**Background**

Makers of small drill rigs, cranes and special machines want a ready crawler base on which to build. They need a rubber-track undercarriage chassis: two hydraulically driven tracks on one frame. The host machine brings the pump, tank, valves and emergency stop. We expect to sell 60 a year.

**Goals**

- Carry 8,000 kg, set centrally on the mounting faces.
- Climb a 30 degree slope with that load, and hold there when the host's valves are centred.
- Travel at 1.4 and 2.2 km/h.
- Average ground pressure on soft ground, loaded: at most 65 kPa.
- Own mass: 1,700 kg.
- A stone carried into the running gear must not break it.
- Track tension is set, and a track changed, on site with hand tools.
- Nothing needs greasing more than once a week.

**Constraints**

- At most 3.1 m long and 2.4 m wide, for transport.
- Host frames up to 1 m wide stand on two level steel faces, at least 1 m apart between centres and at most 550 mm above the ground.
- At least 300 mm of ground clearance under the middle metre.
- The host supplies each side with 40 L/min at 22 MPa through two G1/2 lines, a G3/8 case drain and a G1/4 speed pilot at 3.5 MPa. All connections have 60 degree cones.
- Work is outdoors in mud, water and broken stone.
- Build cost: at most €13,000, with no more than €15,000 of dedicated tooling.
- We are a steel fabricator with machining, grinding, thermal cutting, welding, painting and a 40 t press brake that takes 1.25 m. Local suppliers cast, forge, heat-treat, plate, mould rubber and plastics, roll sections and sell hydraulics.

**Design reasoning**

**What 8 tonnes on a 30 degree slope asks**

I plan on 1.85 t of own mass, so 9.85 t gross, or 96.6 kN. The slope takes half of that, 48.3 kN. Rolling drag at a tenth of the load on the ground adds 8.4 kN. The two tracks must therefore pull 57 kN.

The frame has four hard cases: level under load, pushed sideways in a turn, standing on two diagonal corners, and a stone between track and sprocket.

**Layout**

| Choice | Taken | Rejected, and why |
|---|---|---|
| Track | 400 mm wide, 82 links of 72.5 mm: 96.6 kN / (2 × 0.4 × 2.2 m) = 55 kPa | 300 mm wide: 73 kPa at this length. At the full 3.1 m it just reaches 64 kPa, but a longer track resists turning more |
| Host mounting | Two cross beams between the tracks, tops at 490 mm | Beams over the tracks: the tracks reach 640 mm, past the 550 limit |
| Drive | Piston motor with planetary gearbox inside the sprocket | Slow motor without gears: about 2.2 L a turn, and its brake must hold 6.1 kN m instead of 122 N m |
| Side frame | Pressed channel, open below | Closed tube: no way in to weld stiffeners behind the beams. A stamped shell needs a press tool that the tooling money won't buy |
| Track tension | Grease cylinder with a recoil spring | Grease cylinder alone: it can't give when a stone goes through |

The 1,700 mm gauge leaves 1,210 mm between the innermost plates for the host's frame, and 2.1 m overall.

**Pull and speed**

Each sprocket needs 57 / 2 kN × 0.254 m = 7.2 kN m. A 53 ml motor at 22 MPa gives 186 N m. Through 50.2:1 at 85% that is 7.9 kN m, or 62 kN for both tracks. At 40 L/min, less about 2% leakage, it drives 1.4 km/h. Tipping the swash plate to 34 ml gives 2.2 km/h.

Twelve M16 bolts on a 255 mm circle hold each drive. Its torque asks 5.2 kN of friction from each, against about 12 kN available. The track's pull bears on the drive's 210 mm spigot.

**Letting a stone through**

When the track rides up onto the tooth tips, its cords run 23 mm further out round half the sprocket, which takes π × 23 = 72 mm of track. An idler recoil of 40 mm frees 80.

Full pull in reverse loads the idler with 62 kN, and the track's own tension adds about 5. The spring must not move under that, so it is fitted at 74 kN. It is of 40 mm bar, 200 mm outside, with 8 working coils, and gives 796 N/mm. At the stop it pushes with 106 kN. The whole chain must bear that force: yoke, grease cylinder (27.5 MPa in a 70 mm bore), piston rod, 25 mm bulkhead and drive mount.

A tie rod holds the spring compressed, and each reverse pull relieves it from 69 to 6.5 kN. In M36 × 3 (865 mm²) the amplitude is 36 MPa, against about 42 for such a thread. M30 × 2 (621 mm²) would see 50.

If the rod broke all the same, the spring would throw the idler out of the frame once the track was off. Two catches of 20 mm plate a side stop its slide blocks 40 mm out. Six M12 bolts hold each to the guide rails. On that way the spring falls from 74 to 42 kN and gives off 2.3 kJ. If the rod breaks while the idler is right back and the track off, the spring gives off all its 3.4 kJ. Each catch takes half of that on a nose in the middle of its 32 mm bar, which yields at about 155 kN and gives way by 11 mm; the bolts bear about 300 kN. With the grease let off, the spring has 60 + 40 = 100 mm to stretch into and needs 93, so it is slack before the catches are unbolted.

**Bringing the pull into the frame**

The motor plate's middle lies 97.5 mm inboard of the track's middle. At the recoil stop that offset makes 106 kN × 97.5 mm = 10.3 kN m. Two 15 mm ribs carry it across the end plate. The channel's top backs the upper rib, and a tie across the foot strips backs the lower one.

The beams are 160 × 160 × 8 tube. With 4 t at mid-span each sees 19.6 kN × 0.85 m = 16.7 kN m, or 73 MPa. Doublers back the channel's inner leg at each beam. Two diaphragms stiffen the rear joint. At the front the spring is in the way, so an arched haunch does that work.

**Rollers in the mud**

Six rollers a side share the load. The beams' middle lies 152 mm ahead of the rollers' middle, so the front ones carry about 11 kN instead of 8. They and the idlers run in oil on bronze bushes behind metal face seals. The carrier roller holds up little more than the upper run, so it has ball bearings, a labyrinth and a grease nipple.

**Materials and processes at 60 a year**

| Pieces | Material | Process | What it asks of the shape |
|---|---|---|---|
| Channels | S355, 8 mm | Laser, press brake | Two lengths, butt-welded over the bulkhead, as the brake takes 1.25 m |
| Plates, ribs, gussets | S355 | Laser, weld | Flat outlines |
| Strips, rails, beams, noses | S355 bar and tube | Saw, drill or mill | Stock sections |
| Guard, covers, port bracket | S235 | Laser; guard rolled | One bending radius |
| Sprocket, idler wheel | 42CrMo4 | Sand casting, milling, induction hardening | Draft; machined seats only |
| Roller collar | Ductile iron | Sand casting, milling | Draft |
| Roller shells | C45 | Turning, induction hardening, grinding | Round |
| Shafts, tie rod | 42CrMo4 | Turning; shafts ground, tie rod's threads rolled after hardening | Round |
| Bushes | Phosphor bronze | Turning | Hollow bar |
| Recoil spring | 51CrV4, listed in the program as 42CrMo4 | Coiling, oil hardening, ground ends | Closed, flat ends |
| Grease cylinder, piston rod | C45 | Turning, finished bore and rod | Round |

Patterns for the castings cost less than forging dies for wheels of this size, but have yet to be priced against the tooling money. Tracks, travel drives, seals and hoses are bought.

**Hoses**

Four hoses a side leave the valve block inside a rolled guard. They pass a rubber-lined window in the end plate and end at a bracket behind the rear beam. Swivel nuts at both ends let each be tightened without twisting.

**Assembly and service**

1. Weld each motor housing, then face, bore and drill the drive's seat.
2. Weld the side frames in a jig, then the beams; paint.
3. Bolt on rollers, drives and sprockets.
4. Compress each spring in a guarded press and lock its nuts.
5. Slide the idler units in from the front, bolt on their catches and screw in the grease valves.
6. Lever on the tracks, pump in grease, fit hoses and covers.

To change a track, the grease valve behind the round side cover is backed off. The idler's 60 mm of travel frees 120 mm of track. Lifting the guide horns over half the idler takes π × 26 = 82. If the track stays tight, the tie rod has broken and the spring still pushes with 26 kN. The track is then cut, with nobody in line with it, and the idler comes 33 mm out until the spring is slack. The catches are unbolted only after the grease is let off and the track is off.

**Check against the brief**

| Target | Verdict |
|---|---|
| 8,000 kg | **Missed**: 73 MPa in the beams standing level, but about 280 of 355 MPa estimated on two diagonal corners, where crane builders keep to 355 / 1.5 = 237 MPa. Still to be worked out: which piece peaks there, and how much thicker it must be, a channel by welding on plate. That adds mass, and the frame must then be tested. The stress from a sideways push in a turn isn't shown either, and belongs in the same sums |
| 30 degree slope | To be tested, with the brake. The calculated pull is 62 against 57 kN, but 2 MPa lost in hoses and valves would use up that margin. That loss and the thicker frame's weight must be worked out first; if they leave too little, the motor must grow and the buyer be asked for more oil. The ground must give a grip of 0.58 to hold, and up to 0.68 to climb |
| 1.4 and 2.2 km/h | To be measured: 1.41 and 2.20 by calculation, the higher on level ground, but the 2% leakage is a guess |
| 65 kPa | Met: 55 on average, once the whole lower run bears |
| 1,700 kg | **Missed**: about 1,865. Question to the buyer: are 165 kg more acceptable, plus what the thicker frame adds? |
| 3.1 × 2.4 m | Met: 2.82 × 2.10 with the idlers fully out |
| Mounting faces | Met: 490 mm high (limit 550), 1,120 apart (at least 1,000), with 1,210 between the plates for a 1,000 frame |
| 300 mm clearance | Met: 330 under the beams |
| Host's oil supply and ports | Met: two G1/2, a G3/8 and a G1/4 a side, all with 60 degree cones; the drive is chosen for 40 L/min at 22 MPa and a 3.5 MPa pilot |
| Stone | To be tested; 80 mm freed against 72. Before that, the stresses at 106 kN in yoke, bulkhead and drive mount must be worked out |
| Mud and water | To be tested, on the seals of rollers, idlers and drives |
| Site service, weekly greasing | To be tested |
| €13,000; €15,000 tooling | Not costed yet; no release before it is. Stock sections, laser-cut plate, sand castings and bought drives serve it |

The weak spots are my own trades:

- The spring has only 15 mm left to solid at its stop, because the idler and grease valve leave no more length. The first spring must be pressed that far, to measure its force and see that no working coils touch.
- The tie rod's fatigue margin is slim. If it breaks, the spring can throw the idler at whoever takes the track off, so its threads are rolled after hardening, and the catches stand in the idler's way. Their strength is only calculated: a spring must be let go against them, from the idler's rearmost place, before any undercarriage is released.
- The frame is too weak for standing on two diagonal corners. The model that follows doesn't have the thicker one, and no undercarriage may be released without it.
- The rear channel needs nearly all of the brake's 40 t, so a trial bend comes before the drawing is released.
- The motor guards hang 122 mm above the ground, just inside the tracks, so the stone test must take them over broken stone too.

design.py (build123d, millimetres) builds the pieces and their assembly, and ends with product, the parts list, where each made piece names the folder of its shop programs. Its other words: bodies: what moves as one, the first standing still; joins: how the copies of a body hold; joints: a tree, each at 0 in the pose drawn; stops: copies that meet at the end of a range; couples: gears, screws, belts and cables; followers: pushed along until they touch; rolls: how it runs on the floor; springs: their two ends; cables: drawn only; order: each copy with the way it comes from, and how far; show: about six seconds of the product at work; along: threaded on before the wire is fixed; carries: the load of its use; yearly: how many are made in a year; spec: the ratings, loads, sizes and flows of such a product; drives: what moves each axis; tools: tool points with their payload. Part 1 of 3:

FILE: design.py
"""Rubber-track undercarriage for a payload of 8 t: two hydraulically driven tracks on one welded frame.

x runs across, y along (the idlers, at -y, are the front), z up. "Out" is measured across from a track's middle plane.
"""

import functools
import math

from build123d import *


# ---- Main sizes
LENGTH, WIDTH, TRACK_W = 2782, 2100, 400
GAUGE = WIDTH - TRACK_W
SIDES = (1, -1)  # left, right
SPROCKET_Y, SPROCKET_Z, IDLER_Z = 1112, 312, 302
CARRIER_Y, CARRIER_Z = 0, 512
ROLLER_COUNT, ROLLER_FIRST, ROLLER_PITCH = 6, -750, 285
ROLLER_YS = [ROLLER_FIRST + k * ROLLER_PITCH for k in range(ROLLER_COUNT)]

# ---- Track, 400 x 72.5 x 82; levels count outward from the steel cords
PITCH, LINKS = 72.5, 82
BLOCK_TOP, BAR_TOP, CARCASS_TOP, EDGE_TOP, SKIN_TOP, SKIN_UNDER = 46, 26, 22, 16, 16, 4
EDGE_UNDER, PATH_LEVEL, HORN_TOP = -4, -24, -50
POCKET_HALF, PATH_HALF, BAR_R = 20, 82, 15
BLOCK = [(40, -37), (70, -37), (85, -31), (184, -37), (184, 2), (76, 38), (40, 38)]  # across, along
BLOCK_SLOPE, RIB_PITCH, RIB_W, RIB_DEEP = 22, 10, 2.6, 1.5
SHOULDER_RIBS, SHOULDER_PITCH, CROSS_L, CROSS_ANGLE, PARTING_LEVEL = 3, 13, 44, 35, 6
HORN_AT, HORN_W, HORN_L, HORN_SLOPE = 30, 17, 36, 5
PAD = (PATH_HALF + 1, PATH_LEVEL + 0.5, 27), (TRACK_W / 2 - 12, EDGE_UNDER - 4, 33)  # the rubber over a core bar's wing, inside
RIDGE = (46, CARCASS_TOP + 8, 15), (168, CARCASS_TOP + 1, 3)  # between two blocks of a row

# ---- Sprocket and idler
SPROCKET_TEETH, SPROCKET_TIP_R, GULLET_R, FLANK_ANGLE = 22, 253, 16.5, 25
SPROCKET_PITCH_R = SPROCKET_TEETH * PITCH / (2 * math.pi)
TOOTH_W, TOOTH_CORNER, SPROCKET_WEB, SPROCKET_BORE, SPROCKET_FACE_D = 32, 7, 20, 280, 390
SPROCKET_PCD, DRIVE_BOLTS = 325, 12
SPROCKET_TURN = 210  # where the sprocket stands, by whole bolt holes
IDLER_R, IDLER_HALF = 215, 59
IDLER_PITCH_R = IDLER_R - PATH_LEVEL
IDLER_Y = round(SPROCKET_Y + SPROCKET_PITCH_R + 2 * BLOCK_TOP + IDLER_PITCH_R - LENGTH)
IDLER_SIDE = [(50, IDLER_HALF), (52, 49), (91, 10), (149, 9), (157, 40), (179, 40), (181, 17), (IDLER_R - 0.4, 14)]  # radius, half width; the horns pass 8 over its shoulders
IDLER_ROUNDS = 10, 20, 12, 4, 3, 4
IDLER_PLUG_AT = (64, 37)
DRAFT = 1.5

# ---- Axles: shaft, bush and its head, face seal's seat, oil chamber, O-ring, pin, and the way that the oil flats face
ROLLER_D, ROLLER_HALF, WAIST_D, WAIST_HALF, TREAD_FROM = 130, 76, 62, 43, 46
DENT = 2  # how far a roller presses into the rubber
ROLLER_Z = BLOCK_TOP - PATH_LEVEL + ROLLER_D / 2 - DENT
ROLLER = dict(d=35, half=ROLLER_HALF, end=129, seat=42, bush=35, head=46, seal=66, deep=11, chamber=50, ring=2.5, ring_bore=31, groove=3.3, ring_at=92, pin=10, pin_at=110, flats="X")
IDLER = dict(d=45, half=IDLER_HALF, end=125, seat=53, bush=35, head=58, seal=78, deep=12, chamber=82, ring=3, ring_bore=40, groove=4, ring_at=79, pin=12, pin_at=100, flats="Y")
RUN_PLAY, PRESS, END_PLAY, LABYRINTH, LEAD_IN = 0.07, 0.06, 0.3, 1, 1
CHAMBER_LAND = 2  # the chambers hold 55 ml of oil in a roller and 75 in an idler
SEAT_ANGLE, SEAT_LIP, LIP_L, RECESS_W = 10, 0.4, 1.5, 1.1  # housing of a metal face seal with toric rings: a cone behind a retaining lip
OIL_FLAT, OIL_FLAT_END = 0.8, 18  # depth, and the diameter of its round ends
COLLAR_T, COLLAR_R, COLLAR_TOP, COLLAR_EAR, COLLAR_HALF, COLLAR_BOLT, COLLAR_STEP = 52, 38, 44, 16, 80, 60, 41
PLUG_D, PLUG_L = 10, 8  # DIN 906 M10x1

# ---- Carrier roller, overhung from its lug on two 6205 bearings
CARRIER_D, CARRIER_HALF, CARRIER_WAIST_D, CARRIER_BORE = 120, 74, 50, 36  # the horns pass 7 over its waist
BEARING_BORE, BEARING_D, BEARING_W, BEARING_AT, BEARING_RINGS = 25, 52, 15, 50, (33.6, 34.2)
BEARING_FACE, SEAL_W = BEARING_AT + BEARING_W, 7
BEARING_SEAT = BEARING_D - 0.015  # 52 N7, as the outer ring turns
CLIP_GROOVE, CLIP_SLOT, CLIP_T = 23.9, 1.3, 1.2  # DIN 471 25 x 1.2
CLIP_AT = BEARING_FACE + 0.15  # end play of the two bearings
STUB_D, STUB_ROOT, STUB_END, LAND_D = 35, -123, 69, 40
MAZE_BORE, MAZE_D, MAZE_DEEP, MAZE_GAP, SHIELD_D = 62, 76, 6, 0.5, 90  # the labyrinth: a groove in the shell's face, in which the shield's rim stands

# ---- Side frames
FRAME_HALF, FRAME_WALL, FRAME_TOP, BEND_R = 135, 8, 417, 16
FRAME_FRONT, FRAME_REAR = -1198, 778
FRAME_SEAM = -258  # pressed in two lengths, butt-welded and ground flush
STRIP_W, STRIP_T, STRIP_FRONT, STRIP_OUT = 60, 25, -1160, ROLLER["pin_at"]
STRIP_Z = ROLLER_Z + COLLAR_TOP
FRAME_FOOT = STRIP_Z + STRIP_T
FRAME_H, FRAME_INSIDE, HEADROOM = FRAME_TOP - FRAME_FOOT, FRAME_HALF - FRAME_WALL, FRAME_TOP - FRAME_WALL - IDLER_Z
NOSE_CHAMFER, SLOT_HALF, SLOT_END, SLOT_R, SLOT_TAPER = 38, 50, -790, 30, 30  # the slot narrows to the idler's rim, clear of the front beam's weld
TOP_STRIP_W, TOP_STRIP_T, TOP_STRIP_L, TOP_STRIP_OUT = 70, 20, 345, 87
ACCESS_Y, ACCESS_Z, ACCESS_D, ACCESS_T, ACCESS_SCREW = -333, 313, 150, 4, 62
ACCESS_HOLE, ACCESS_HOLE_Y, ACCESS_HOLE_Z = 80, -315, 304
RAIL_W, RAIL_T, RAIL_L, RAIL_FRONT, RAIL_PLAY = 30, 25, 310, -1188, 1  # 6 mm fillet welds along both edges
RAIL_LEAD = 45
DOUBLER_T, DOUBLER_L, DOUBLER_H, DOUBLER_FRONT, DOUBLER_Z = 15, 260, 174, -860, 299
DOUBLER_FACE, PLUG_WELD, PLUG_WELD_PITCH = FRAME_INSIDE - DOUBLER_T, (70, 30), 110
PLATE_T, FIT_UP, SLIP = 20, 0.5, 0.6
BULKHEAD_T, BULKHEAD_Y = 25, FRAME_SEAM - 12
DIAPHRAGM_T, DIAPHRAGM_H, HAUNCH_W, HAUNCH_H, HAUNCH_R, SNIPE = 10, 195, 86, 86, 106, 6
END_OUT, END_IN, END_HALF_H, END_R = 155, -245, 148, 15
LUG_T, LUG_R, LUG_HALF, LUG_OUT = 40, 32, 50, -118

# ---- Cross beams
BEAM, BEAM_WALL, BEAM_R, BEAM_Z, BEAM_YS = 160, 8, 12, 410, (-750, 370)
BEAM_L = GAUGE - 2 * FRAME_HALF
NOSE_ANGLE, NOSE_TUBE, NOSE_RISE = 40, 100, BEAM_Z + BEAM / 2 - FRAME_TOP
NOSE_DROP = 18  # so far the cope follows the bend down; the gap under its tip is less than 0.8, and the weld's root fills it
NOSE_RUN = NOSE_RISE / math.tan(math.radians(NOSE_ANGLE))
DRAIN_D, DRAIN_FROM_END = 6, 265  # in the underside
GUSSET_Z, GUSSET_ALONG_BEAM, GUSSET_LONG, GUSSET_SHORT, GUSSET_LAND = 376, 120, 250, 100, 12

# ---- Motor guard
GUARD_R, GUARD_T, GUARD_IN, GUARD_MOUTH = 190, 8, -235, 140
GUARD_REACH = SPROCKET_Y - FRAME_REAR - PLATE_T
GUARD_LEAN = math.degrees(math.asin(GUARD_R / math.hypot(GUARD_REACH, GUARD_MOUTH)) - math.atan2(GUARD_MOUTH, GUARD_REACH))
MOTOR_PLATE_T, MOTOR_FACE, SPIGOT_D, MOTOR_PCD = 25, -87, 210, 255
SPIGOT_SEAT, FACED_D, FACED_DEEP = SPIGOT_D + 0.04, 296, 2  # 210 H8; bored and faced once guard and end plate are welded on
MOTOR_FRONT = MOTOR_FACE + FACED_DEEP
MOTOR_BACK = MOTOR_FRONT - MOTOR_PLATE_T
TENON_W, TENON_L, TENON_AT = 50, 12, 55
RIB_T, MOTOR_RIB_L, MOTOR_RIB_KNEE, END_TIE_W = 15, 160, (60, 62), 60  # the knee is 18 clear of the sprocket
MOTOR_RIB_Z = SPROCKET_Z - FRAME_FOOT - RIB_T / 2
COVER_T, COVER_GAP, TAB_T, TAB_W, TAB_REACH, TAB_ALONG = 3, 2, 10, 30, 26, 120

# ---- Idler slide and tensioner
SLIDE_H, SLIDE_T, SLIDE_FRONT, SLIDE_REAR, SLIDE_CHAMFER = 90, 65, 60, 75, 7
YOKE_BOLT_OUT, YOKE_BOLT_Z, FOOT_W, FOOT_H, FOOT_OUT = 98, 29, 68, 88, 84
ARM_W, ARM_T, ARM_L, ARM_OUT, YOKE_T = 40, 20, 127, 74, 25
SLIDE_OUT = IDLER_HALF + LABYRINTH
YOKE_Y = IDLER_Y + SLIDE_REAR + PLATE_T + ARM_L
# 796 N/mm: 74 kN as fitted, 10% over the 67.5 kN that full pull in reverse and the track's own tension put on the idler; 106 kN at the stop, with 15 left to solid
# Shear stress 470 MPa as fitted, 675 at the stop and 750 when solid
SPRING_WIRE, SPRING_D, SPRING_COILS, SPRING_FREE, SPRING_L = 40, 200, 8, 548, 455
SPRING_Y = YOKE_Y + YOKE_T
PILOT_D, PILOT_L, WELL_D, WELL_BORE, WELL_L, WELL_FLOOR, WELL_SPIGOT = 110, 45, 95, 80, 152, 25, 15  # the well takes a 55 socket
NUT_SEAT_Y = SPRING_Y + WELL_L - WELL_FLOOR
BARREL_D, BARREL_L, BARREL_COLLAR_D, BARREL_COLLAR_L, BORE_D, BORE_L = PILOT_D, 220, 136, 10, 70, 157
WIPER_D, WIPER_L = 80, 7
MOUTH_Y = SPRING_Y + SPRING_L + PLATE_T
ADJUST, RECOIL, GREASE_BAR = 60, 40, 275  # the recoil frees 80 of track, and riding over the teeth takes 72; the pressure is that at its stop
HEAD_D, HEAD_FLAT, ROD_PLAY, PASSAGE_D = 90, 40, 0.12, 18
TAIL_D, TAIL_FLAT, TAIL_PLAY, TAIL_SEAT, TAIL_CONE, TAIL_TIP_D = 70, 30, 1, 20, 60, 10  # its cone finds the bulkhead's hole from 30 off; it hangs 14 low as it comes in
HEAD_L = BULKHEAD_Y - MOUTH_Y - ADJUST
ROD_L = HEAD_L + BORE_L - 2
CUP_D, CUP_AT, CUP_GROOVE = 60, ROD_L - 18, 8
VALVE_AT, VALVE_D, VALVE_THREAD, VALVE_AF, VALVE_L = 20, 16, 18, 19, 40
VALVE_RING = 16.2, 19.9, 1.5  # DIN 7603 A 16 x 20
WASHER_BORE, WASHER_D, WASHER_T = 37, 66, 5  # ISO 7089
NUT_AF, NUT_H, LOCK_NUT_H, NUT_START = 55, 31, 18, 15  # ISO 8673 and ISO 8675
TIE_D, TIE_THREAD, TIE_PITCH, TIE_IN, TIE_FLATS = 50, 36, 3, 42, 46
TIE_PROUD = SPRING_FREE - SPRING_L + WASHER_T + NUT_START  # the nut has five turns while the spring is still free
TIE_STEM, TIE_THREAD_L = RECOIL + WELL_FLOOR + TIE_PROUD, TIE_PROUD + 6
TIE_BODY = MOUTH_Y - BARREL_L - SPRING_Y - WELL_L - RECOIL
# The catches stop the idler 40 out if the tie rod has broken; with the grease let off, the spring is slack after 33
CATCH_OUT, CATCH_NOSE, CATCH_NOSE_W, CATCH_BAR, CATCH_T, CATCH_HALF_H, CATCH_R, CATCH_TAIL, CATCH_PLAY = 40, 12, 30, 32, 20, 85, 25, 12, 2
CATCH_BOLT_YS, CATCH_BOLT_Z = (-1147, -1119, -1091), SLIDE_H / 2 + RAIL_PLAY + RAIL_T / 2  # through the channel's legs and the guide rails
CATCH_BOLTS = 2 * len(CATCH_BOLT_YS)

# ---- Travel drive
MODULE, RING_TEETH, SHIFT = 2.25, 97, 0.3
SUN_1, PLANETS_1, SUN_2, PLANETS_2 = 11, 3, 23, 4
PLANET_1, PLANET_2 = (RING_TEETH - SUN_1) // 2, (RING_TEETH - SUN_2) // 2
ORBIT_1, ORBIT_2 = MODULE * (SUN_1 + PLANET_1) / 2, MODULE * (SUN_2 + PLANET_2) / 2
RATIO = (1 + RING_TEETH / SUN_1) * (1 + RING_TEETH / SUN_2) - 1  # 50.2
FIRST_PLANET_TURNS = (1 + RING_TEETH / SUN_2) * RING_TEETH / PLANET_1  # on its pin, for one turn of the hub
STAGE_1, STAGE_2 = (92, 116), (26, 70)
POST_D, PIN_D, NEEDLE_WALL = 34, 24, 5
BLOCK_BACK, HOUSING_BACK, FLANGE_FRONT, SEAL_PLANE, NOSE_FRONT, HUB_FRONT, COVER_FRONT = -200, -135, -58, -47, 24, 128, 143
FLANGE_D, HUB_D, HUB_FLANGE_D, HUB_FLANGE_T = 290, SPROCKET_BORE - 0.2, 360, 22
MAIN_BORE, MAIN_D, MAIN_W, MAIN_AT = 170, 210, 20, (-35, -9)
MAIN_SEAL_BORE, MAIN_SEAL_D, MAIN_SEAL_L = 216, 240, 11
PISTONS, PISTON_D, PISTON_PCD, PISTON_L, SWASH_ANGLE, SWASH_AT = 9, 19, 72, 55, 16, -38  # 53 ml a turn
ROTOR_D, ROTOR_BACK, ROTOR_FRONT, MOTOR_SHAFT_D, MOTOR_WALL = 104, -129, -67, 30, -12
PIVOT_D, PIVOT_X, PIVOT_Y, SWASH_TIP, SPEED_D, SPEED_X, SPEED_L = 14, -12, 44, 5.6, 28, 48, 18  # tipped back, 34 ml a turn
BRAKE_D, BRAKE_STEP_D, BRAKE_STEP, BRAKE_CHAMBER, BRAKE_FLOOR, BRAKE_DISC, BRAKE_CORD = 150, 138, -110, 4, -92, 2.5, 3
PORT_OUT, PORT_FACE, PORT_PITCH, BLOCK_HALF, BLOCK_FLANGE = -177, 70, 46, 76, 10
SPOOL_X, SPOOL_D, SPOOL_HALF, SPOOL_STROKE, SPOOL_POCKET, CHECK_D, CHECK_SEAT = 40, 20, 54, 12, 16, 14, 20
KIDNEY_X, KIDNEY_Y, GALLERY_R, GALLERY_D = -29, 21, 88, 4
MOTOR_ML, WORKING_MPA, EFFICIENCY, SLOW_KMH, TOP_KMH = 53, 22, 0.85, 1.4, 2.2
SPROCKET_NM = round(MOTOR_ML * WORKING_MPA / (2 * math.pi) * RATIO * EFFICIENCY, -2)

# ---- Hoses: thread, pitch, across flats, bore, hose, lock nut's height
G12, G38, G14 = (20.96, 1.814, 27, 11, 22, 5), (16.66, 1.337, 22, 8, 18, 4.5), (13.16, 1.337, 17, 5, 14, 4)
# Two working lines, speed pilot and case drain: height over the drive's axis at the port and in the window; column and row on the bracket
LINES = [(G12, PORT_PITCH, 21, 1, 1), (G12, -PORT_PITCH, -58, 1, -1), (G14, 0, -19, 0, -1), (G38, BLOCK_HALF, 58, 0, 1)]
STUD_L, BULKHEAD_STUD_L, FITTING_HEX, FERRULE_L = 12, 32, 12, 36
CONE_STUD_L, CONE_DEEP, SWIVEL_NUT, SWIVEL_THREAD, SWIVEL_NECK, ELBOW_R, ELBOW_D = 14, 3, 20, 10, 2, 20, 13  # BS 5200: G thread and 60 degree cone
SWIVEL_AT = FITTING_HEX + CONE_STUD_L - SWIVEL_THREAD
WINDOW_W, WINDOW_L, LINER_WALL, LINER_LIP = 46, 172, 4, 3
BRACKET_X, BRACKET_Z, BRACKET_FIRST, BRACKET_PITCH, BRACKET_EDGE, BRACKET_T = 350, 392, 45, 56, 28, 8

# ---- Screws. All M12 and M16 are class 10.9, tightened to 110 and 270 N m; they, the tie rods and the cover screws go in with thread locker
M8, M8_CLEAR, M12, M12_CLEAR, M16, M16_CLEAR = 8, 9, 12, 13.5, 16, 17.5
YOKE_TAP, CENTRE_DEEP = 26, 4

UP = (Align.CENTER, Align.CENTER, Align.MIN)
DOWN = (Align.CENTER, Align.CENTER, Align.MAX)


def polar(radius, degrees):
    return radius * math.cos(math.radians(degrees)), radius * math.sin(math.radians(degrees))


def half_section(points, rounds=()):
    """A sketch to revolve about z, from (radius, height) corners; rounds: (corner, radius)."""
    with BuildSketch(Plane.XZ) as section:
        Polygon(*points, align=None)
        for corner, radius in rounds:
            fillet(section.vertices().sort_by_distance((*corner, 0))[0], radius)
    return section.sketch


def both_ends(points):
    """The corners of one end of a symmetric piece, followed by those of the other."""
    return [*points, *((r, -z) for r, z in reversed(points))]


def centre_hole(end):
    """The corners of the 60 degree centre in the end of a shaft at that height, from the axis outward."""
    return [(0, end - math.copysign(CENTRE_DEEP, end)), (CENTRE_DEEP * math.tan(math.radians(30)), end)]


def make_ring(bore, outside, start, end):
    with BuildPart() as ring:
        revolve(half_section([(bore / 2, start), (outside / 2, start), (outside / 2, end), (bore / 2, end)]), Axis.Z)
    return ring.part


# ================================================================ Side frames and beams


def make_channel(length):
    """Pressed channel, lying on its back along x."""
    # of S355MC, the grade for cold forming
    with BuildPart() as channel:
        with BuildSketch(Plane.YZ):
            with Locations((0, FRAME_H)):
                RectangleRounded(2 * FRAME_HALF, 2 * FRAME_H, BEND_R + FRAME_WALL)
                RectangleRounded(2 * FRAME_INSIDE, 2 * (FRAME_H - FRAME_WALL), BEND_R, mode=Mode.SUBTRACT)
                Rectangle(3 * FRAME_HALF, FRAME_H, align=(Align.CENTER, Align.MIN), mode=Mode.SUBTRACT)
        extrude(amount=length)
    return channel.part


def make_rear_channel():
    return make_channel(FRAME_REAR - FRAME_SEAM)


def idler_slot():
    """Wide for the idler's shoulders, then narrow for its rim; both stay clear with the adjuster right back and the recoil at its stop."""
    centre, (x, y) = SLOT_END - SLOT_R - FRAME_FRONT, polar(SLOT_R, 90 - SLOT_TAPER)
    shoulder = centre + x - (SLOT_HALF - y) / math.tan(math.radians(SLOT_TAPER))
    with BuildSketch() as slot:
        with BuildLine():
            Polyline((centre + x, y), (shoulder, SLOT_HALF), (0, SLOT_HALF), (0, -SLOT_HALF), (shoulder, -SLOT_HALF), (centre + x, -y))
            ThreePointArc((centre + x, -y), (centre + SLOT_R, 0), (centre + x, y))
        make_face()
        fillet(slot.vertices().group_by(Axis.X)[1], SLOT_R)
    return slot.sketch


def make_left_front_channel():
    with BuildPart() as channel:
        add(make_channel(FRAME_SEAM - FRAME_FRONT))
        extrude(idler_slot(), FRAME_WALL, dir=(0, 0, 1), mode=Mode.SUBTRACT)
        with BuildSketch(Plane.XZ):
            Polygon((0, FRAME_H), (0, FRAME_H - NOSE_CHAMFER), (NOSE_CHAMFER, FRAME_H), align=None)
            with Locations(*((y - FRAME_FRONT, FRAME_TOP - IDLER_Z + way * CATCH_BOLT_Z) for y in CATCH_BOLT_YS for way in (1, -1))):  # for the catches' bolts
                Circle(M12_CLEAR / 2)
        extrude(amount=FRAME_HALF, both=True, mode=Mode.SUBTRACT)
        with BuildSketch(Plane.XZ):  # the way to the grease valve, and its cover's threads
            with Locations((ACCESS_HOLE_Y - FRAME_FRONT, FRAME_TOP - ACCESS_HOLE_Z)):
                Circle(ACCESS_HOLE / 2)
            with Locations((ACCESS_Y - FRAME_FRONT, FRAME_TOP - ACCESS_Z)):
                with GridLocations(0, 2 * ACCESS_SCREW, 1, 2):
                    Circle(M8 / 2)
        extrude(amount=-FRAME_HALF, mode=Mode.SUBTRACT)
    return channel.part


def make_right_front_channel():
    with BuildPart() as channel:
        add(make_left_front_channel())
        mirror(about=Plane.XZ, mode=Mode.REPLACE)
    return channel.part


def make_bar(length, width, thickness):
    """Flat bar along x, lying on z = 0."""
    with BuildPart() as bar:
        Box(length, width, thickness, align=(Align.MIN, Align.CENTER, Align.MIN))
    return bar.part


STRIP_HOLES = [y + way * COLLAR_BOLT - STRIP_FRONT for y in ROLLER_YS for way in (-1, 1)]


def make_foot_strip():
    with BuildPart() as strip:
        add(make_bar(FRAME_REAR - STRIP_FRONT, STRIP_W, STRIP_T))
        with Locations(*((x, 0, STRIP_T) for x in STRIP_HOLES)):
            Hole(M16 / 2)
    return strip.part


def make_top_strip():
    return make_bar(TOP_STRIP_L, TOP_STRIP_W, TOP_STRIP_T)


RAIL_RAMP = RAIL_T * math.tan(math.radians(RAIL_LEAD))


def make_guide_rail():
    """The slide block runs on its top; its front end is sawn to a ramp."""
    with BuildPart() as rail:
        add(make_bar(RAIL_L, RAIL_W, RAIL_T))
        with BuildSketch(Plane.XZ):
            Polygon((0, 0), (RAIL_RAMP, RAIL_T), (0, RAIL_T), align=None)
            with Locations(*((y - RAIL_FRONT, RAIL_T / 2) for y in CATCH_BOLT_YS)):  # for the catch's bolts
                Circle(M12_CLEAR / 2)
        extrude(amount=RAIL_W, both=True, mode=Mode.SUBTRACT)
    return rail.part


def make_doubler():
    """Backs the channel's inner leg where a beam meets it; welded round its edge and in its slots, which lie clear of the beam's walls."""
    with BuildPart() as plate:
        with BuildSketch():
            RectangleRounded(DOUBLER_L, DOUBLER_H, 20)
            with GridLocations(0, PLUG_WELD_PITCH, 1, 2):
                SlotOverall(*PLUG_WELD, mode=Mode.SUBTRACT)
        extrude(amount=DOUBLER_T)
    return plate.part


def make_diaphragm():
    """One stands behind each wall of the rear beam, and takes its moment from the doubler into the channel's top and outer leg."""
    with BuildPart() as plate:
        with BuildSketch() as outline:
            with Locations((FRAME_INSIDE, HEADROOM)):
                Rectangle(FRAME_INSIDE + DOUBLER_FACE, DIAPHRAGM_H, align=(Align.MAX, Align.MAX))
            chamfer(outline.vertices().group_by(Axis.Y)[-1].sort_by(Axis.X)[-1], BEND_R + 3)
            chamfer(outline.vertices().group_by(Axis.Y)[-1].sort_by(Axis.X)[0], SNIPE)
        extrude(amount=DIAPHRAGM_T)
    return plate.part


def make_haunch():
    """Stands in for a diaphragm at the front beam, where the spring passes: it ties the doubler to the channel's top under the beam's toe."""
    with BuildPart() as plate:
        with BuildSketch() as outline:
            with Locations((-DOUBLER_FACE, HEADROOM)):
                Rectangle(HAUNCH_W, HAUNCH_H, align=(Align.MIN, Align.MAX))
            chamfer(outline.vertices().group_by(Axis.Y)[-1].sort_by(Axis.X)[0], SNIPE)
            Circle(HAUNCH_R, mode=Mode.SUBTRACT)
        extrude(amount=RIB_T)
    return plate.part


def make_end_tie():
    """Lies on the foot strips and backs the end plate, in line with the lower motor rib; the channel's top backs the upper one."""
    return make_bar(2 * FRAME_INSIDE, END_TIE_W, RIB_T)


def tail_hole():
    """Round with one flat, so that the piston rod goes in only with its valve outward."""
    with BuildSketch() as hole:
        Circle((TAIL_D + TAIL_PLAY) / 2)
        with Locations((-TAIL_FLAT - TAIL_PLAY / 2, 0)):
            Rectangle(TAIL_D, 2 * TAIL_D, align=(Align.MAX, Align.CENTER), mode=Mode.SUBTRACT)
    return hole.sketch


def make_bulkhead():
    """Closes the channel; the piston rod's tail stands in its hole."""
    with BuildPart() as plate:
        with BuildSketch() as outline:
            with Locations((0, FRAME_FOOT - IDLER_Z)):
                Rectangle(2 * FRAME_INSIDE, FRAME_H - FRAME_WALL, align=(Align.CENTER, Align.MIN))
            chamfer(outline.vertices().group_by(Axis.Y)[-1], BEND_R + 3)
            add(tail_hole(), mode=Mode.SUBTRACT)
        extrude(amount=BULKHEAD_T)
    return plate.part


def make_end_plate():
    with BuildPart() as plate:
        with BuildSketch():
            with Locations(((END_OUT + END_IN) / 2, 0)):
                RectangleRounded(END_OUT - END_IN, 2 * END_HALF_H, END_R)
            with Locations((PORT_OUT, 0)):  # hose window
                SlotOverall(WINDOW_L, WINDOW_W, rotation=90, mode=Mode.SUBTRACT)
            with Locations((MOTOR_BACK + MOTOR_PLATE_T / 2, 0)), GridLocations(0, 2 * TENON_AT, 1, 2):  # for the motor plate's tenons
                Rectangle(MOTOR_PLATE_T + SLIP, TENON_W + SLIP, mode=Mode.SUBTRACT)
        extrude(amount=PLATE_T)
    return plate.part


def guard_outline(inset, reach):
    """Round about the drive, with two straight flanks that close in toward the end plate at x = reach."""
    radius = GUARD_R - inset
    x, y = polar(radius, 90 - GUARD_LEAN)
    mouth = y - (reach - x) * math.tan(math.radians(GUARD_LEAN))
    with BuildSketch() as outline:
        with BuildLine():
            ThreePointArc((x, y), (-radius, 0), (x, -y))
            Polyline((x, -y), (reach, -mouth), (reach, mouth), (x, y))
        make_face()
    return outline.sketch


def bolt_circle(pcd):
    return [polar(pcd / 2, (k + 0.5) * 360 / DRIVE_BOLTS) for k in range(DRIVE_BOLTS)]


def make_motor_plate():
    with BuildPart() as plate:
        with BuildSketch():
            add(guard_outline(0, GUARD_REACH))
            with Locations((GUARD_REACH, 0)), GridLocations(0, 2 * TENON_AT, 1, 2):
                Rectangle(2 * TENON_L, TENON_W)
        extrude(amount=MOTOR_PLATE_T)
        with Locations((0, 0, MOTOR_PLATE_T - FACED_DEEP)):
            Cylinder(FACED_D / 2, FACED_DEEP, align=UP, mode=Mode.SUBTRACT)
            CounterSinkHole(SPIGOT_SEAT / 2, SPIGOT_SEAT / 2 + LEAD_IN, counter_sink_angle=90)  # for the drive's 210 spigot
            with Locations(*bolt_circle(MOTOR_PCD)):
                Hole(M16_CLEAR / 2)
    return plate.part


def make_motor_rib():
    """The track pulls outboard of the motor plate; two of these take that moment across the end plate to the channel's outer leg."""
    reach = FRAME_INSIDE - MOTOR_FRONT
    with BuildPart() as rib:
        with BuildSketch():
            Polygon((GUSSET_LAND, 0), (reach, 0), (reach, GUSSET_LAND), MOTOR_RIB_KNEE, (GUSSET_LAND, MOTOR_RIB_L), (0, MOTOR_RIB_L), (0, GUSSET_LAND), align=None)
        extrude(amount=RIB_T)
    return rib.part


GUARD_W = MOTOR_BACK - GUARD_IN
GUARD_FLANK = math.sqrt(GUARD_REACH**2 + GUARD_MOUTH**2 - GUARD_R**2)


def on_flank(radius, along, way):
    """A point that lies along a flank of the guard, from where its round ends."""
    (x, y), (dx, dy) = polar(radius, 90 - GUARD_LEAN), polar(along, -GUARD_LEAN)
    return x + dx, way * (y + dy)


def make_guard_band():
    inner = GUARD_R - GUARD_T
    with BuildPart() as band:
        with BuildSketch():
            with BuildLine():
                for radius in (GUARD_R, inner):
                    ThreePointArc(on_flank(radius, 0, 1), (-radius, 0), on_flank(radius, 0, -1))
                for way in (1, -1):
                    Polyline(on_flank(GUARD_R, 0, way), on_flank(GUARD_R, GUARD_FLANK, way), on_flank(inner, GUARD_FLANK, way), on_flank(inner, 0, way))
            make_face()
        extrude(amount=GUARD_W)
    return band.part


TAB_R = GUARD_R - GUARD_T - TAB_REACH
TABS = [(on_flank(TAB_R, TAB_ALONG, way), way * (90 - GUARD_LEAN)) for way in (1, -1)] + [((FIT_UP * 1.4 - TAB_R, 0), 180)]  # screw, way to the band


def make_cover_tab():
    with BuildPart() as tab:
        with BuildSketch():
            Circle(TAB_W / 2)
            Rectangle(TAB_REACH, TAB_W, align=(Align.MIN, Align.CENTER))
            Circle(M8 / 2, mode=Mode.SUBTRACT)
        extrude(amount=TAB_T)
    return tab.part


def make_guard_cover():
    with BuildPart() as cover:
        with BuildSketch() as outline:
            add(guard_outline(GUARD_T + COVER_GAP, GUARD_REACH - 4 * COVER_GAP))
            fillet(outline.vertices().group_by(Axis.X)[-1], 10)
            with Locations(*(place for place, _ in TABS)):
                Circle(M8_CLEAR / 2 + FIT_UP, mode=Mode.SUBTRACT)
        extrude(amount=COVER_T)
    return cover.part


def make_access_cover():
    with BuildPart() as cover:
        with BuildSketch():
            Circle(ACCESS_D / 2)
            with GridLocations(0, 2 * ACCESS_SCREW, 1, 2):
                Circle(M8_CLEAR / 2, mode=Mode.SUBTRACT)
        extrude(amount=ACCESS_T)
    return cover.part


def make_carrier_lug():
    foot = FRAME_TOP - CARRIER_Z
    x, y = polar(LUG_R, math.degrees(math.atan2(foot, LUG_HALF) + math.acos(LUG_R / math.hypot(LUG_HALF, foot))))
    with BuildPart() as lug:
        with BuildSketch():
            with BuildLine():
                Polyline((-x, y), (-LUG_HALF, foot), (LUG_HALF, foot), (x, y))
                ThreePointArc((x, y), (0, LUG_R), (-x, y))
            make_face()
        extrude(amount=LUG_T)
        with Locations((0, 0, LUG_T)):
            CounterSinkHole(STUB_D / 2, STUB_D / 2 + LEAD_IN, counter_sink_angle=90)
        with Locations((0, 0, LUG_T / 2)):
            Cylinder(ROLLER["pin"] / 2, 2 * LUG_HALF, rotation=(0, 90, 0), mode=Mode.SUBTRACT)
    return lug.part


def make_tube(length, height):
    with BuildPart() as tube:
        with BuildSketch(Plane.YZ):
            RectangleRounded(BEAM, height, BEAM_R)
            RectangleRounded(BEAM - 2 * BEAM_WALL, height - 2 * BEAM_WALL, BEAM_R - BEAM_WALL, mode=Mode.SUBTRACT)
        extrude(amount=length)
    return tube.part


def make_cross_beam():
    with BuildPart() as beam:
        add(make_tube(BEAM_L, BEAM))
        with Locations((DRAIN_FROM_END, 0), (BEAM_L - DRAIN_FROM_END, 0)):  # they vent it for welding, and drain it
            Cylinder(DRAIN_D / 2, BEAM / 2, align=DOWN, mode=Mode.SUBTRACT)
    return beam.part


def make_beam_nose():
    """A wedge of tube that closes the beam's end and slopes down onto the side frame. Its walls are coped to the channel's bend, and the joint is welded closed all round."""
    with BuildPart() as nose:
        with Locations(Pos(0, 0, NOSE_RISE) * Rot(0, NOSE_ANGLE, 0) * Pos(0, 0, -NOSE_TUBE / 2)):
            add(make_tube(NOSE_RUN + NOSE_RISE, NOSE_TUBE))
        with BuildSketch(Plane.XZ):
            with Locations((0, -NOSE_DROP)):
                Rectangle(NOSE_RUN + NOSE_DROP, NOSE_RISE + NOSE_DROP, align=Align.MIN)
            RectangleRounded(2 * FRAME_HALF, FRAME_H, BEND_R + FRAME_WALL, align=(Align.MIN, Align.MAX), mode=Mode.SUBTRACT)
        extrude(amount=BEAM, both=True, mode=Mode.INTERSECT)
    return nose.part


def make_gusset(along_wall):
    with BuildPart() as gusset:
        with BuildSketch():
            Polygon((GUSSET_LAND, 0), (GUSSET_ALONG_BEAM, 0), (GUSSET_ALONG_BEAM, GUSSET_LAND), (GUSSET_LAND, along_wall), (0, along_wall), (0, GUSSET_LAND), align=None)
        extrude(amount=PLATE_T)
    return gusset.part


def make_long_gusset():
    return make_gusset(GUSSET_LONG)


def make_short_gusset():
    return make_gusset(GUSSET_SHORT)


def bracket_hole(column, row):
    """Back from the beam, and up."""
    return BRACKET_FIRST + column * BRACKET_PITCH, row * BRACKET_PITCH / 2


def make_port_bracket():
    """Carries the four bulkhead unions to which the host machine is piped."""
    with BuildPart() as bracket:
        with BuildSketch() as outline:
            Rectangle(BRACKET_FIRST + BRACKET_PITCH + BRACKET_EDGE, BRACKET_PITCH + 2 * BRACKET_EDGE, align=(Align.MIN, Align.CENTER))
            fillet(outline.vertices().group_by(Axis.X)[-1], 12)
            for size, _, _, *where in LINES:
                with Locations(bracket_hole(*where)):
                    Circle(math.ceil(size[0] + SLIP) / 2, mode=Mode.SUBTRACT)
        extrude(amount=BRACKET_T)
    return bracket.part


# ================================================================ Rollers and idler


def seat_radius(seal, depth):
    """Of the cone that a face seal's toric ring rolls on."""
    return seal / 2 - (depth - LIP_L - RECESS_W) * math.tan(math.radians(SEAT_ANGLE))


def seal_seat(seal, deep):
    """(Radius, depth) from the mouth: lead-in, retaining lip, recess, cone."""
    lip = seal / 2 - SEAT_LIP
    return [(lip + LEAD_IN, 0), (lip, LEAD_IN), (lip, LIP_L), (seal / 2, LIP_L), (seal / 2, LIP_L + RECESS_W), (seat_radius(seal, deep), deep)]


def chamber_half(axle):
    return axle["half"] - axle["deep"] - axle["bush"] - CHAMBER_LAND


def wheel_bore(axle):
    """One end of a wheel's bore, from inside outward: the oil chamber, the bush's seat, then the face seal's."""
    seat, floor = axle["seat"] / 2, axle["half"] - axle["deep"]
    return [(axle["chamber"] / 2, chamber_half(axle)), (seat, chamber_half(axle)), (seat, floor - LEAD_IN / 2), (seat + LEAD_IN / 2, floor),
            *((r, axle["half"] - depth) for r, depth in reversed(seal_seat(axle["seal"], axle["deep"])))]


def holder_bore(axle, length):
    """The bore of a piece that holds a shaft's end, from the face seal's seat outward."""
    bore, deep = axle["d"] / 2, axle["deep"]
    return [*seal_seat(axle["seal"], deep), (bore + LEAD_IN, deep), (bore, deep + LEAD_IN), (bore, length)]


ROLLER_EDGE, WAIST_R = 2, 5


def make_spool(bore, tread_d, waist_d, half):
    """Two treads, and between them a waist that clears the guide horns."""
    tread, waist = tread_d / 2, waist_d / 2
    end = [*bore, (tread - ROLLER_EDGE, half), (tread, half - ROLLER_EDGE), (tread, TREAD_FROM), (waist, WAIST_HALF)]
    with BuildPart() as spool:
        revolve(half_section(both_ends(end), [((waist, way * WAIST_HALF), WAIST_R) for way in (1, -1)]), Axis.Z)
    return spool.part


def make_roller_shell():
    with BuildPart() as shell:
        add(make_spool(wheel_bore(ROLLER), ROLLER_D, WAIST_D, ROLLER_HALF))
        with Locations(Plane.YZ):  # oil hole
            Cylinder(PLUG_D / 2, WAIST_D, align=UP, mode=Mode.SUBTRACT)
    return shell.part


def shaft_sizes(axle):
    """Radius of a shaft and of its O-ring grooves."""
    return (axle["d"] - RUN_PLAY) / 2, axle["ring_bore"] / 2


def shaft_end(axle):
    """From the tip inward, over its lead-in."""
    radius, _ = shaft_sizes(axle)
    return [(radius - LEAD_IN, axle["end"]), (radius, axle["end"] - 2 * LEAD_IN)]


def ring_groove(axle):
    return axle["ring_at"] - axle["groove"] / 2, axle["ring_at"] + axle["groove"] / 2


def oil_flat_reach(axle):
    """From the middle of a shaft to its holders' bores, short of the O-rings."""
    return axle["half"] + LABYRINTH + axle["deep"]


def make_shaft(axle):
    (radius, groove), (near, far) = shaft_sizes(axle), ring_groove(axle)
    with BuildPart() as shaft:
        revolve(half_section(both_ends([*centre_hole(axle["end"]), *shaft_end(axle), (radius, far), (groove, far), (groove, near), (radius, near)])), Axis.Z)
        with Locations((0, 0, axle["pin_at"]), (0, 0, -axle["pin_at"])):
            Cylinder(axle["pin"] / 2, axle["d"] + 2, rotation=(90, 0, 0), mode=Mode.SUBTRACT)
        beside = Plane.YZ if axle["flats"] == "X" else Plane.XZ
        with BuildSketch(*(side.offset(radius - OIL_FLAT) for side in (beside, -beside))):  # square to the load, they lead oil through the bushes to the face seals
            SlotOverall(2 * oil_flat_reach(axle), OIL_FLAT_END, rotation=90)
        extrude(amount=2 * OIL_FLAT, mode=Mode.SUBTRACT)
    return shaft.part


def bush_head(axle):
    return 2 * axle["deep"] + LABYRINTH - END_PLAY


def bush_outline(axle):
    """Its outside from the foot to the head's face, and its bore from there back to the foot; the bore closes by nearly all of the press."""
    bore, seat, head, top, foot, edge = (axle["d"] + PRESS) / 2, (axle["seat"] + PRESS) / 2, axle["head"] / 2, bush_head(axle), -axle["bush"], LEAD_IN / 2
    return [(seat - edge, foot), (seat, foot + 2 * LEAD_IN), (seat, 0), (head, 0), (head, top - edge), (head - edge, top)], [(bore + edge, top), (bore, top - edge), (bore, foot + edge), (bore + edge, foot)]


def make_bush(axle):
    """Its head passes through the face seal and takes the wheel's side thrust."""
    outside, bore = bush_outline(axle)
    with BuildPart() as bush:
        revolve(half_section(outside + bore), Axis.Z)
    return bush.part


def make_roller_shaft():
    return make_shaft(ROLLER)


def make_idler_shaft():
    return make_shaft(IDLER)


def make_roller_bush():
    return make_bush(ROLLER)


def make_idler_bush():
    return make_bush(IDLER)


COLLAR_OUT = ROLLER_HALF + LABYRINTH
COLLAR_PIN_AT = ROLLER["pin_at"] - COLLAR_OUT
STOCK = 2  # on machined faces of the casting


def collar_outline(top):
    """The collar as cast, at its inner face: a boss under two ears."""
    with BuildSketch() as outline:
        Circle(COLLAR_R)
        with Locations((0, COLLAR_EAR - 2 * STOCK)):
            Rectangle(2 * COLLAR_HALF, top - COLLAR_EAR + 2 * STOCK, align=(Align.CENTER, Align.MIN))
        fillet([v for v in outline.vertices() if v.Y > 1], 4)
    return outline.sketch


def make_roller_collar():
    with BuildPart() as collar:
        extrude(collar_outline(COLLAR_TOP + 3 * STOCK), COLLAR_T, taper=DRAFT)
        split(bisect_by=Plane.XZ.offset(-COLLAR_TOP), keep=Keep.TOP)  # its seat on the foot strip
        with Locations(*((way * (COLLAR_STEP + COLLAR_HALF / 2), COLLAR_EAR, 0) for way in (1, -1))):  # seats of the bolts
            Box(COLLAR_HALF, COLLAR_R, COLLAR_T, align=(Align.CENTER, Align.MAX, Align.MIN), mode=Mode.SUBTRACT)
        revolve(half_section([(0, 0), *holder_bore(ROLLER, COLLAR_T), (0, COLLAR_T)]), Axis.Z, mode=Mode.SUBTRACT)
        with BuildSketch(Plane.XZ):
            with Locations((0, COLLAR_PIN_AT)):
                Circle(ROLLER["pin"] / 2)
                with GridLocations(2 * COLLAR_BOLT, 0, 2, 1):
                    Circle(M16_CLEAR / 2)
        extrude(amount=COLLAR_HALF, both=True, mode=Mode.SUBTRACT)
    return collar.part


def carrier_bore():
    """One end of the carrier roller's bore, from inside outward; the bearing's outer ring stands on the step."""
    bore, seat = CARRIER_BORE / 2, BEARING_SEAT / 2
    return [(bore, BEARING_AT - 2), (seat - 3, BEARING_AT - 2), (seat - 3, BEARING_AT), (seat, BEARING_AT), (seat, CARRIER_HALF - LEAD_IN), (seat + LEAD_IN / 2, CARRIER_HALF)]


def make_carrier_shell():
    with BuildPart() as shell:
        add(make_spool(carrier_bore(), CARRIER_D, CARRIER_WAIST_D, CARRIER_HALF))
        add(make_ring(MAZE_BORE, MAZE_D, -CARRIER_HALF, MAZE_DEEP - CARRIER_HALF), mode=Mode.SUBTRACT)
    return shell.part


STUB_PIN_AT, STUB_SEAT = LUG_OUT + LUG_T / 2, STUB_D - 0.03
SHIELD_BACK, SHIELD_FACE = LUG_OUT + LUG_T, -CARRIER_HALF - LABYRINTH


def stub_outline():
    """From its root to its free end: the seat in the lug and the shield, the seal's hardened land, two bearing seats and the circlip's groove."""
    root, land, seat, groove = STUB_SEAT / 2, LAND_D / 2, BEARING_BORE / 2, CLIP_GROOVE / 2
    return [(root - LEAD_IN, STUB_ROOT), (root, STUB_ROOT + LEAD_IN), (root, SHIELD_FACE), (land - LEAD_IN / 2, SHIELD_FACE), (land, SHIELD_FACE + LEAD_IN),
            (land, -BEARING_FACE - 2), (seat + 3, -BEARING_FACE), (seat, -BEARING_FACE), (seat, CLIP_AT), (groove, CLIP_AT),
            (groove, CLIP_AT + CLIP_SLOT), (seat, CLIP_AT + CLIP_SLOT), (seat, STUB_END - LEAD_IN), (seat - LEAD_IN / 2, STUB_END)]


def make_carrier_shaft():
    with BuildPart() as shaft:
        revolve(half_section([*centre_hole(STUB_ROOT), *stub_outline(), *reversed(centre_hole(STUB_END))]), Axis.Z)
        with Locations((0, 0, STUB_PIN_AT)):
            Cylinder(ROLLER["pin"] / 2, STUB_D + 2, rotation=(0, 90, 0), mode=Mode.SUBTRACT)
    return shaft.part


SHIELD_BORE, SHIELD_TIP = STUB_SEAT - PRESS, MAZE_DEEP - CARRIER_HALF - LABYRINTH
SHIELD_OUTSIDE = [(MAZE_D / 2 - 2 * MAZE_GAP, SHIELD_TIP), (MAZE_D / 2 - MAZE_GAP, SHIELD_TIP - MAZE_GAP), (MAZE_D / 2 - MAZE_GAP, SHIELD_FACE), (SHIELD_D / 2, SHIELD_FACE)]  # from the rim's tip
SHIELD_INSIDE = [(MAZE_BORE / 2 + 2 * MAZE_GAP, SHIELD_TIP), (MAZE_BORE / 2 + MAZE_GAP, SHIELD_TIP - MAZE_GAP), (MAZE_BORE / 2 + MAZE_GAP, SHIELD_FACE),
                 ((SHIELD_BORE + LEAD_IN) / 2, SHIELD_FACE), (SHIELD_BORE / 2, SHIELD_FACE - LEAD_IN / 2), (SHIELD_BORE / 2, SHIELD_BACK)]


def make_carrier_shield():
    """Pressed onto the shaft and shut in between its shoulder and the lug; it keeps mud from the seal."""
    with BuildPart() as shield:
        revolve(half_section([*SHIELD_OUTSIDE, (SHIELD_D / 2, SHIELD_BACK), *reversed(SHIELD_INSIDE)]), Axis.Z)
    return shield.part


CAP_D, CAP_HOLLOW_D, CAP_HOLLOW, CAP_BOSS_D, CAP_H = BEARING_SEAT + PRESS, 44, 3, 24, 11
CAP_RIM = [((CAP_D - LEAD_IN) / 2, 0), (CAP_D / 2, LEAD_IN), (CAP_D / 2, SEAL_W)]


def make_carrier_cap():
    """Closes the roller's free end. Grease from its nipple passes both bearings, lifts the seal's lip and flushes the labyrinth."""
    with BuildPart() as cap:
        revolve(half_section([(0, CAP_HOLLOW), (CAP_HOLLOW_D / 2, CAP_HOLLOW), (CAP_HOLLOW_D / 2, 0), *CAP_RIM, (CAP_BOSS_D / 2, SEAL_W), (CAP_BOSS_D / 2, CAP_H), (0, CAP_H)]), Axis.Z)
        with Locations((0, 0, CAP_H)):  # M10x1
            Hole(PLUG_D / 2)
    return cap.part


IDLER_PLUG = Pos(IDLER_PLUG_AT[0], 0, IDLER_PLUG_AT[1]) * Rot(0, 45, 0)
IDLER_OIL_HOLE, IDLER_OIL_TAP = 50, PLUG_L + 5


def idler_section(hub):
    """The cast wheel round that hub; its rim is drafted from the middle."""
    side = [*hub, *IDLER_SIDE[1:]]
    rounds = [((r, way * z), radius) for (r, z), radius in zip(IDLER_SIDE[1:-1], IDLER_ROUNDS) for way in (1, -1)]
    return half_section([*side, (IDLER_R, 0), *both_ends(side)[len(side):]], rounds)


def make_idler_wheel():
    with BuildPart() as wheel:
        revolve(idler_section([*wheel_bore(IDLER), IDLER_SIDE[0]]), Axis.Z)
        with Locations(IDLER_PLUG):  # oil hole, tapped at its mouth
            Cylinder(PLUG_D / 2, IDLER_OIL_TAP, align=DOWN, mode=Mode.SUBTRACT)
            Cylinder(PLUG_D / 2 - 0.5, IDLER_OIL_HOLE, align=DOWN, mode=Mode.SUBTRACT)
    return wheel.part


SLIDE_PIN_AT, SLIDE_BOLT_AT = IDLER["pin_at"] - SLIDE_OUT, YOKE_BOLT_OUT - SLIDE_OUT
YOKE_CORE_D, YOKE_CORE_L = 10.2, YOKE_TAP + 6


def make_slide_block():
    with BuildPart() as block:
        with Locations((-SLIDE_REAR, 0, 0)):
            Box(SLIDE_REAR + SLIDE_FRONT, SLIDE_H, SLIDE_T, align=(Align.MIN, Align.CENTER, Align.MIN))
        chamfer(block.edges().group_by(Axis.Z)[-1], SLIDE_CHAMFER)  # clears the rails' welds, and leads the block in
        revolve(half_section([(0, 0), *holder_bore(IDLER, SLIDE_T), (0, SLIDE_T)]), Axis.Z, mode=Mode.SUBTRACT)
        with Locations((0, 0, SLIDE_PIN_AT)):
            Cylinder(IDLER["pin"] / 2, SLIDE_H, rotation=(90, 0, 0), mode=Mode.SUBTRACT)
        with Locations(Plane.YZ.offset(-SLIDE_REAR)):
            with Locations((YOKE_BOLT_Z, SLIDE_BOLT_AT), (-YOKE_BOLT_Z, SLIDE_BOLT_AT)):
                Cylinder(M12 / 2, YOKE_TAP, align=UP, mode=Mode.SUBTRACT)
                Cylinder(YOKE_CORE_D / 2, YOKE_CORE_L, align=UP, mode=Mode.SUBTRACT)
    return block.part


def make_idler_catch():
    """Reaches round the front of a slide block, its arms bolted to the guide rails; the bar behind its nose bends to stop a thrown idler."""
    stop = SLIDE_FRONT + CATCH_OUT
    bar = stop + CATCH_NOSE
    tip = bar + CATCH_BAR
    with BuildPart() as catch:
        with BuildSketch():
            with Locations((tip, 0)):
                RectangleRounded(tip + CATCH_TAIL, 2 * CATCH_HALF_H, CATCH_R, align=(Align.MAX, Align.CENTER))
            with Locations((bar, 0)):
                RectangleRounded(2 * bar, SLIDE_H + 2 * CATCH_PLAY, 6, align=(Align.MAX, Align.CENTER), mode=Mode.SUBTRACT)
            with Locations((stop, 0)):
                Rectangle(CATCH_NOSE + CATCH_BAR / 2, CATCH_NOSE_W, align=(Align.MIN, Align.CENTER))
            with Locations(*((IDLER_Y - y, way * CATCH_BOLT_Z) for y in CATCH_BOLT_YS for way in (1, -1))):
                Circle(M12 / 2, mode=Mode.SUBTRACT)
        extrude(amount=CATCH_T)
    return catch.part


# ================================================================ Yoke and tensioner


FOOT_HOLES = [(YOKE_BOLT_OUT - FOOT_OUT, way * YOKE_BOLT_Z) for way in (1, -1)]


def make_yoke_foot():
    with BuildPart() as foot:
        with BuildSketch():
            RectangleRounded(FOOT_W, FOOT_H, 5)
            with Locations(*FOOT_HOLES):
                Circle(M12_CLEAR / 2, mode=Mode.SUBTRACT)
        extrude(amount=PLATE_T)
    return foot.part


def make_yoke_arm():
    return make_bar(ARM_L, ARM_W, ARM_T)


def make_yoke_plate():
    return make_ring(WELL_D + SLIP, SPRING_D, 0, YOKE_T)


PILOT_FLOOR = WELL_L - WELL_FLOOR
PILOT_FRONT = [(WELL_D / 2 - LEAD_IN, -WELL_SPIGOT), (WELL_D / 2, LEAD_IN - WELL_SPIGOT), (WELL_D / 2, 0), (PILOT_D / 2 - 5, 0), (PILOT_D / 2, 5)]  # bevelled for its weld
PILOT_BACK = [(WELL_D / 2 - 3, WELL_L), (WELL_D / 2, WELL_L - 3), (WELL_D / 2, PILOT_L + (PILOT_D - WELL_D) / 2), (PILOT_D / 2, PILOT_L)]
PILOT_WELL = [(WELL_BORE / 2 + LEAD_IN, -WELL_SPIGOT), (WELL_BORE / 2, LEAD_IN - WELL_SPIGOT), (WELL_BORE / 2, PILOT_FLOOR)]
PILOT_HOLE = TIE_THREAD + 1

def make_spring_pilot():
    """Centres the spring on the yoke plate; the tie rod's nuts lie in its well, clear of the idler."""
    with BuildPart() as pilot:
        revolve(half_section([*PILOT_FRONT, *reversed(PILOT_BACK), (PILOT_HOLE / 2, WELL_L), (PILOT_HOLE / 2, PILOT_FLOOR), *reversed(PILOT_WELL)]), Axis.Z)
    return pilot.part


def make_recoil_spring():
    """The room that the coil takes as fitted; its ends are closed and ground square."""
    return make_ring(SPRING_D - 2 * SPRING_WIRE, SPRING_D, 0, SPRING_L)


SEAT_BORE, SEAT_RECESS = BARREL_D + 2 * LEAD_IN, BARREL_COLLAR_D + SLIP
SEAT_STEP = [(SEAT_RECESS / 2 + LEAD_IN, 0), (SEAT_RECESS / 2, LEAD_IN), (SEAT_RECESS / 2, BARREL_COLLAR_L)]


def make_spring_seat():
    """The grease cylinder's collar lies sunk in its back."""
    with BuildPart() as seat:
        revolve(half_section([*SEAT_STEP, (SEAT_BORE / 2, BARREL_COLLAR_L), (SEAT_BORE / 2, PLATE_T), (SPRING_D / 2, PLATE_T), (SPRING_D / 2, 0)]), Axis.Z)
    return seat.part


BARREL_TAP, BARREL_DRILL = TIE_IN + 6, TIE_IN + 13
BARREL_BORE = [((WIPER_D + LEAD_IN) / 2, 0), (WIPER_D / 2, LEAD_IN / 2), (WIPER_D / 2, WIPER_L), (BORE_D / 2 + 1.5, WIPER_L), (BORE_D / 2, WIPER_L + 4), (BORE_D / 2, BORE_L)]  # from the mouth
BARREL_COLLAR = [(BARREL_COLLAR_D / 2 - LEAD_IN, 0), (BARREL_COLLAR_D / 2, LEAD_IN), (BARREL_COLLAR_D / 2, BARREL_COLLAR_L)]
BARREL_BODY = [(BARREL_D / 2 - 3, BARREL_L), (BARREL_D / 2, BARREL_L - 3), (BARREL_D / 2, BARREL_COLLAR_L)]  # from the closed end


def make_grease_cylinder():
    with BuildPart() as barrel:
        revolve(half_section([(0, BORE_L), *reversed(BARREL_BORE), *BARREL_COLLAR, *reversed(BARREL_BODY), (0, BARREL_L)]), Axis.Z)
        with Locations((0, 0, BARREL_L)):  # M36x3 for the tie rod
            Hole(TIE_THREAD / 2, BARREL_TAP)
            Hole((TIE_THREAD - TIE_PITCH) / 2, BARREL_DRILL)
    return barrel.part


TAIL_L = TAIL_SEAT + TAIL_CONE
PASSAGE_END, VALVE_TAP, VALVE_DRILL = VALVE_AT - 4, VALVE_THREAD + 4, 14.5
ROD_D = BORE_D - ROD_PLAY
ROD_TAIL = [(TAIL_TIP_D / 2, -TAIL_L), (TAIL_D / 2, -TAIL_SEAT), (TAIL_D / 2, 0), (HEAD_D / 2 - LEAD_IN, 0), (HEAD_D / 2, LEAD_IN), (HEAD_D / 2, HEAD_L)]
ROD_TIP = [(ROD_D / 2 - LEAD_IN, ROD_L), (ROD_D / 2, ROD_L - 3)]


def make_piston_rod():
    groove = [(ROD_D / 2, CUP_AT), (CUP_D / 2, CUP_AT), (CUP_D / 2, CUP_AT + CUP_GROOVE), (ROD_D / 2, CUP_AT + CUP_GROOVE)]
    with BuildPart() as piston:
        revolve(half_section([(0, -TAIL_L), *ROD_TAIL, (ROD_D / 2, HEAD_L), *groove, *reversed(ROD_TIP), (0, ROD_L)]), Axis.Z)
        with Locations((0, 0, ROD_L)):  # grease passage
            Hole(PASSAGE_D / 2, ROD_L - PASSAGE_END)
        with Locations((-TAIL_FLAT - TAIL_D / 2, 0, 0)):  # the flat that keeps the valve behind its cover
            Box(TAIL_D, TAIL_D, TAIL_L, align=DOWN, mode=Mode.SUBTRACT)
        with Locations(Plane.YZ.offset(HEAD_FLAT)):  # the valve's seat and its M16x1.5 thread
            with Locations((0, VALVE_AT)):
                Box(HEAD_D, 2 * HEAD_L, HEAD_D, align=UP, mode=Mode.SUBTRACT)
                Cylinder(VALVE_D / 2, VALVE_TAP, align=DOWN, mode=Mode.SUBTRACT)
                Cylinder(VALVE_DRILL / 2, HEAD_FLAT, align=DOWN, mode=Mode.SUBTRACT)
    return piston.part


TIE_RELIEF_D, TIE_RELIEF_L, TIE_FLAT_L = 32, 5, 30


def make_tie_rod():
    """Holds the spring compressed; its shoulder ends the recoil."""
    thread, body, tip = TIE_THREAD / 2, TIE_D / 2, TIE_BODY + TIE_STEM
    with BuildPart() as rod:
        revolve(half_section([(0, -TIE_IN), (thread - 2, -TIE_IN), (thread, 2 - TIE_IN), (thread, -TIE_RELIEF_L), (TIE_RELIEF_D / 2, -TIE_RELIEF_L), (TIE_RELIEF_D / 2, 0), (body, 0), (body, TIE_BODY),
                              (thread, TIE_BODY), (thread, tip - 2), (thread - 2, tip), *reversed(centre_hole(tip))]), Axis.Z)
        with Locations(*((0, way * (TIE_FLATS + TIE_D) / 2, TIE_BODY / 2) for way in (1, -1))):
            Box(TIE_D, TIE_D, TIE_FLAT_L, mode=Mode.SUBTRACT)
    return rod.part


# ================================================================ Sprocket


def sprocket_outline():
    """Round gullets for the core bars, opening into straight flanks."""
    centre = SPROCKET_PITCH_R + PATH_LEVEL + GULLET_R
    dx, dy = polar(GULLET_R, 90 + FLANK_ANGLE)
    fx, fy = polar(3 * GULLET_R, FLANK_ANGLE)
    with BuildSketch() as gullet:
        with BuildLine():
            ThreePointArc((centre + dx, dy), (centre - GULLET_R, 0), (centre + dx, -dy))
            Polyline((centre + dx, -dy), (centre + dx + fx, -dy - fy), (centre + dx + fx, dy + fy), (centre + dx, dy))
        make_face()
    with BuildSketch() as outline:
        Circle(SPROCKET_TIP_R)
        with PolarLocations(0, SPROCKET_TEETH):
            add(gullet.sketch, mode=Mode.SUBTRACT)
        fillet([v for v in outline.vertices() if math.hypot(v.X, v.Y) > SPROCKET_TIP_R - 0.01], TOOTH_CORNER)
    return outline.sketch


def make_sprocket_blank(bore):
    """The toothed rim on its web."""
    face, web = SPROCKET_FACE_D / 2, SPROCKET_WEB
    side = [(bore / 2, web / 2), (face, web / 2), (face + 18, TOOTH_W / 2), (SPROCKET_TIP_R - 22, TOOTH_W / 2), (SPROCKET_TIP_R + 1, TOOTH_W / 2 - 4)]
    with BuildPart() as blank:
        extrude(sprocket_outline(), TOOTH_W / 2 + 1, both=True, taper=DRAFT)
        revolve(half_section(both_ends(side)), Axis.Z, mode=Mode.INTERSECT)
    return blank.part
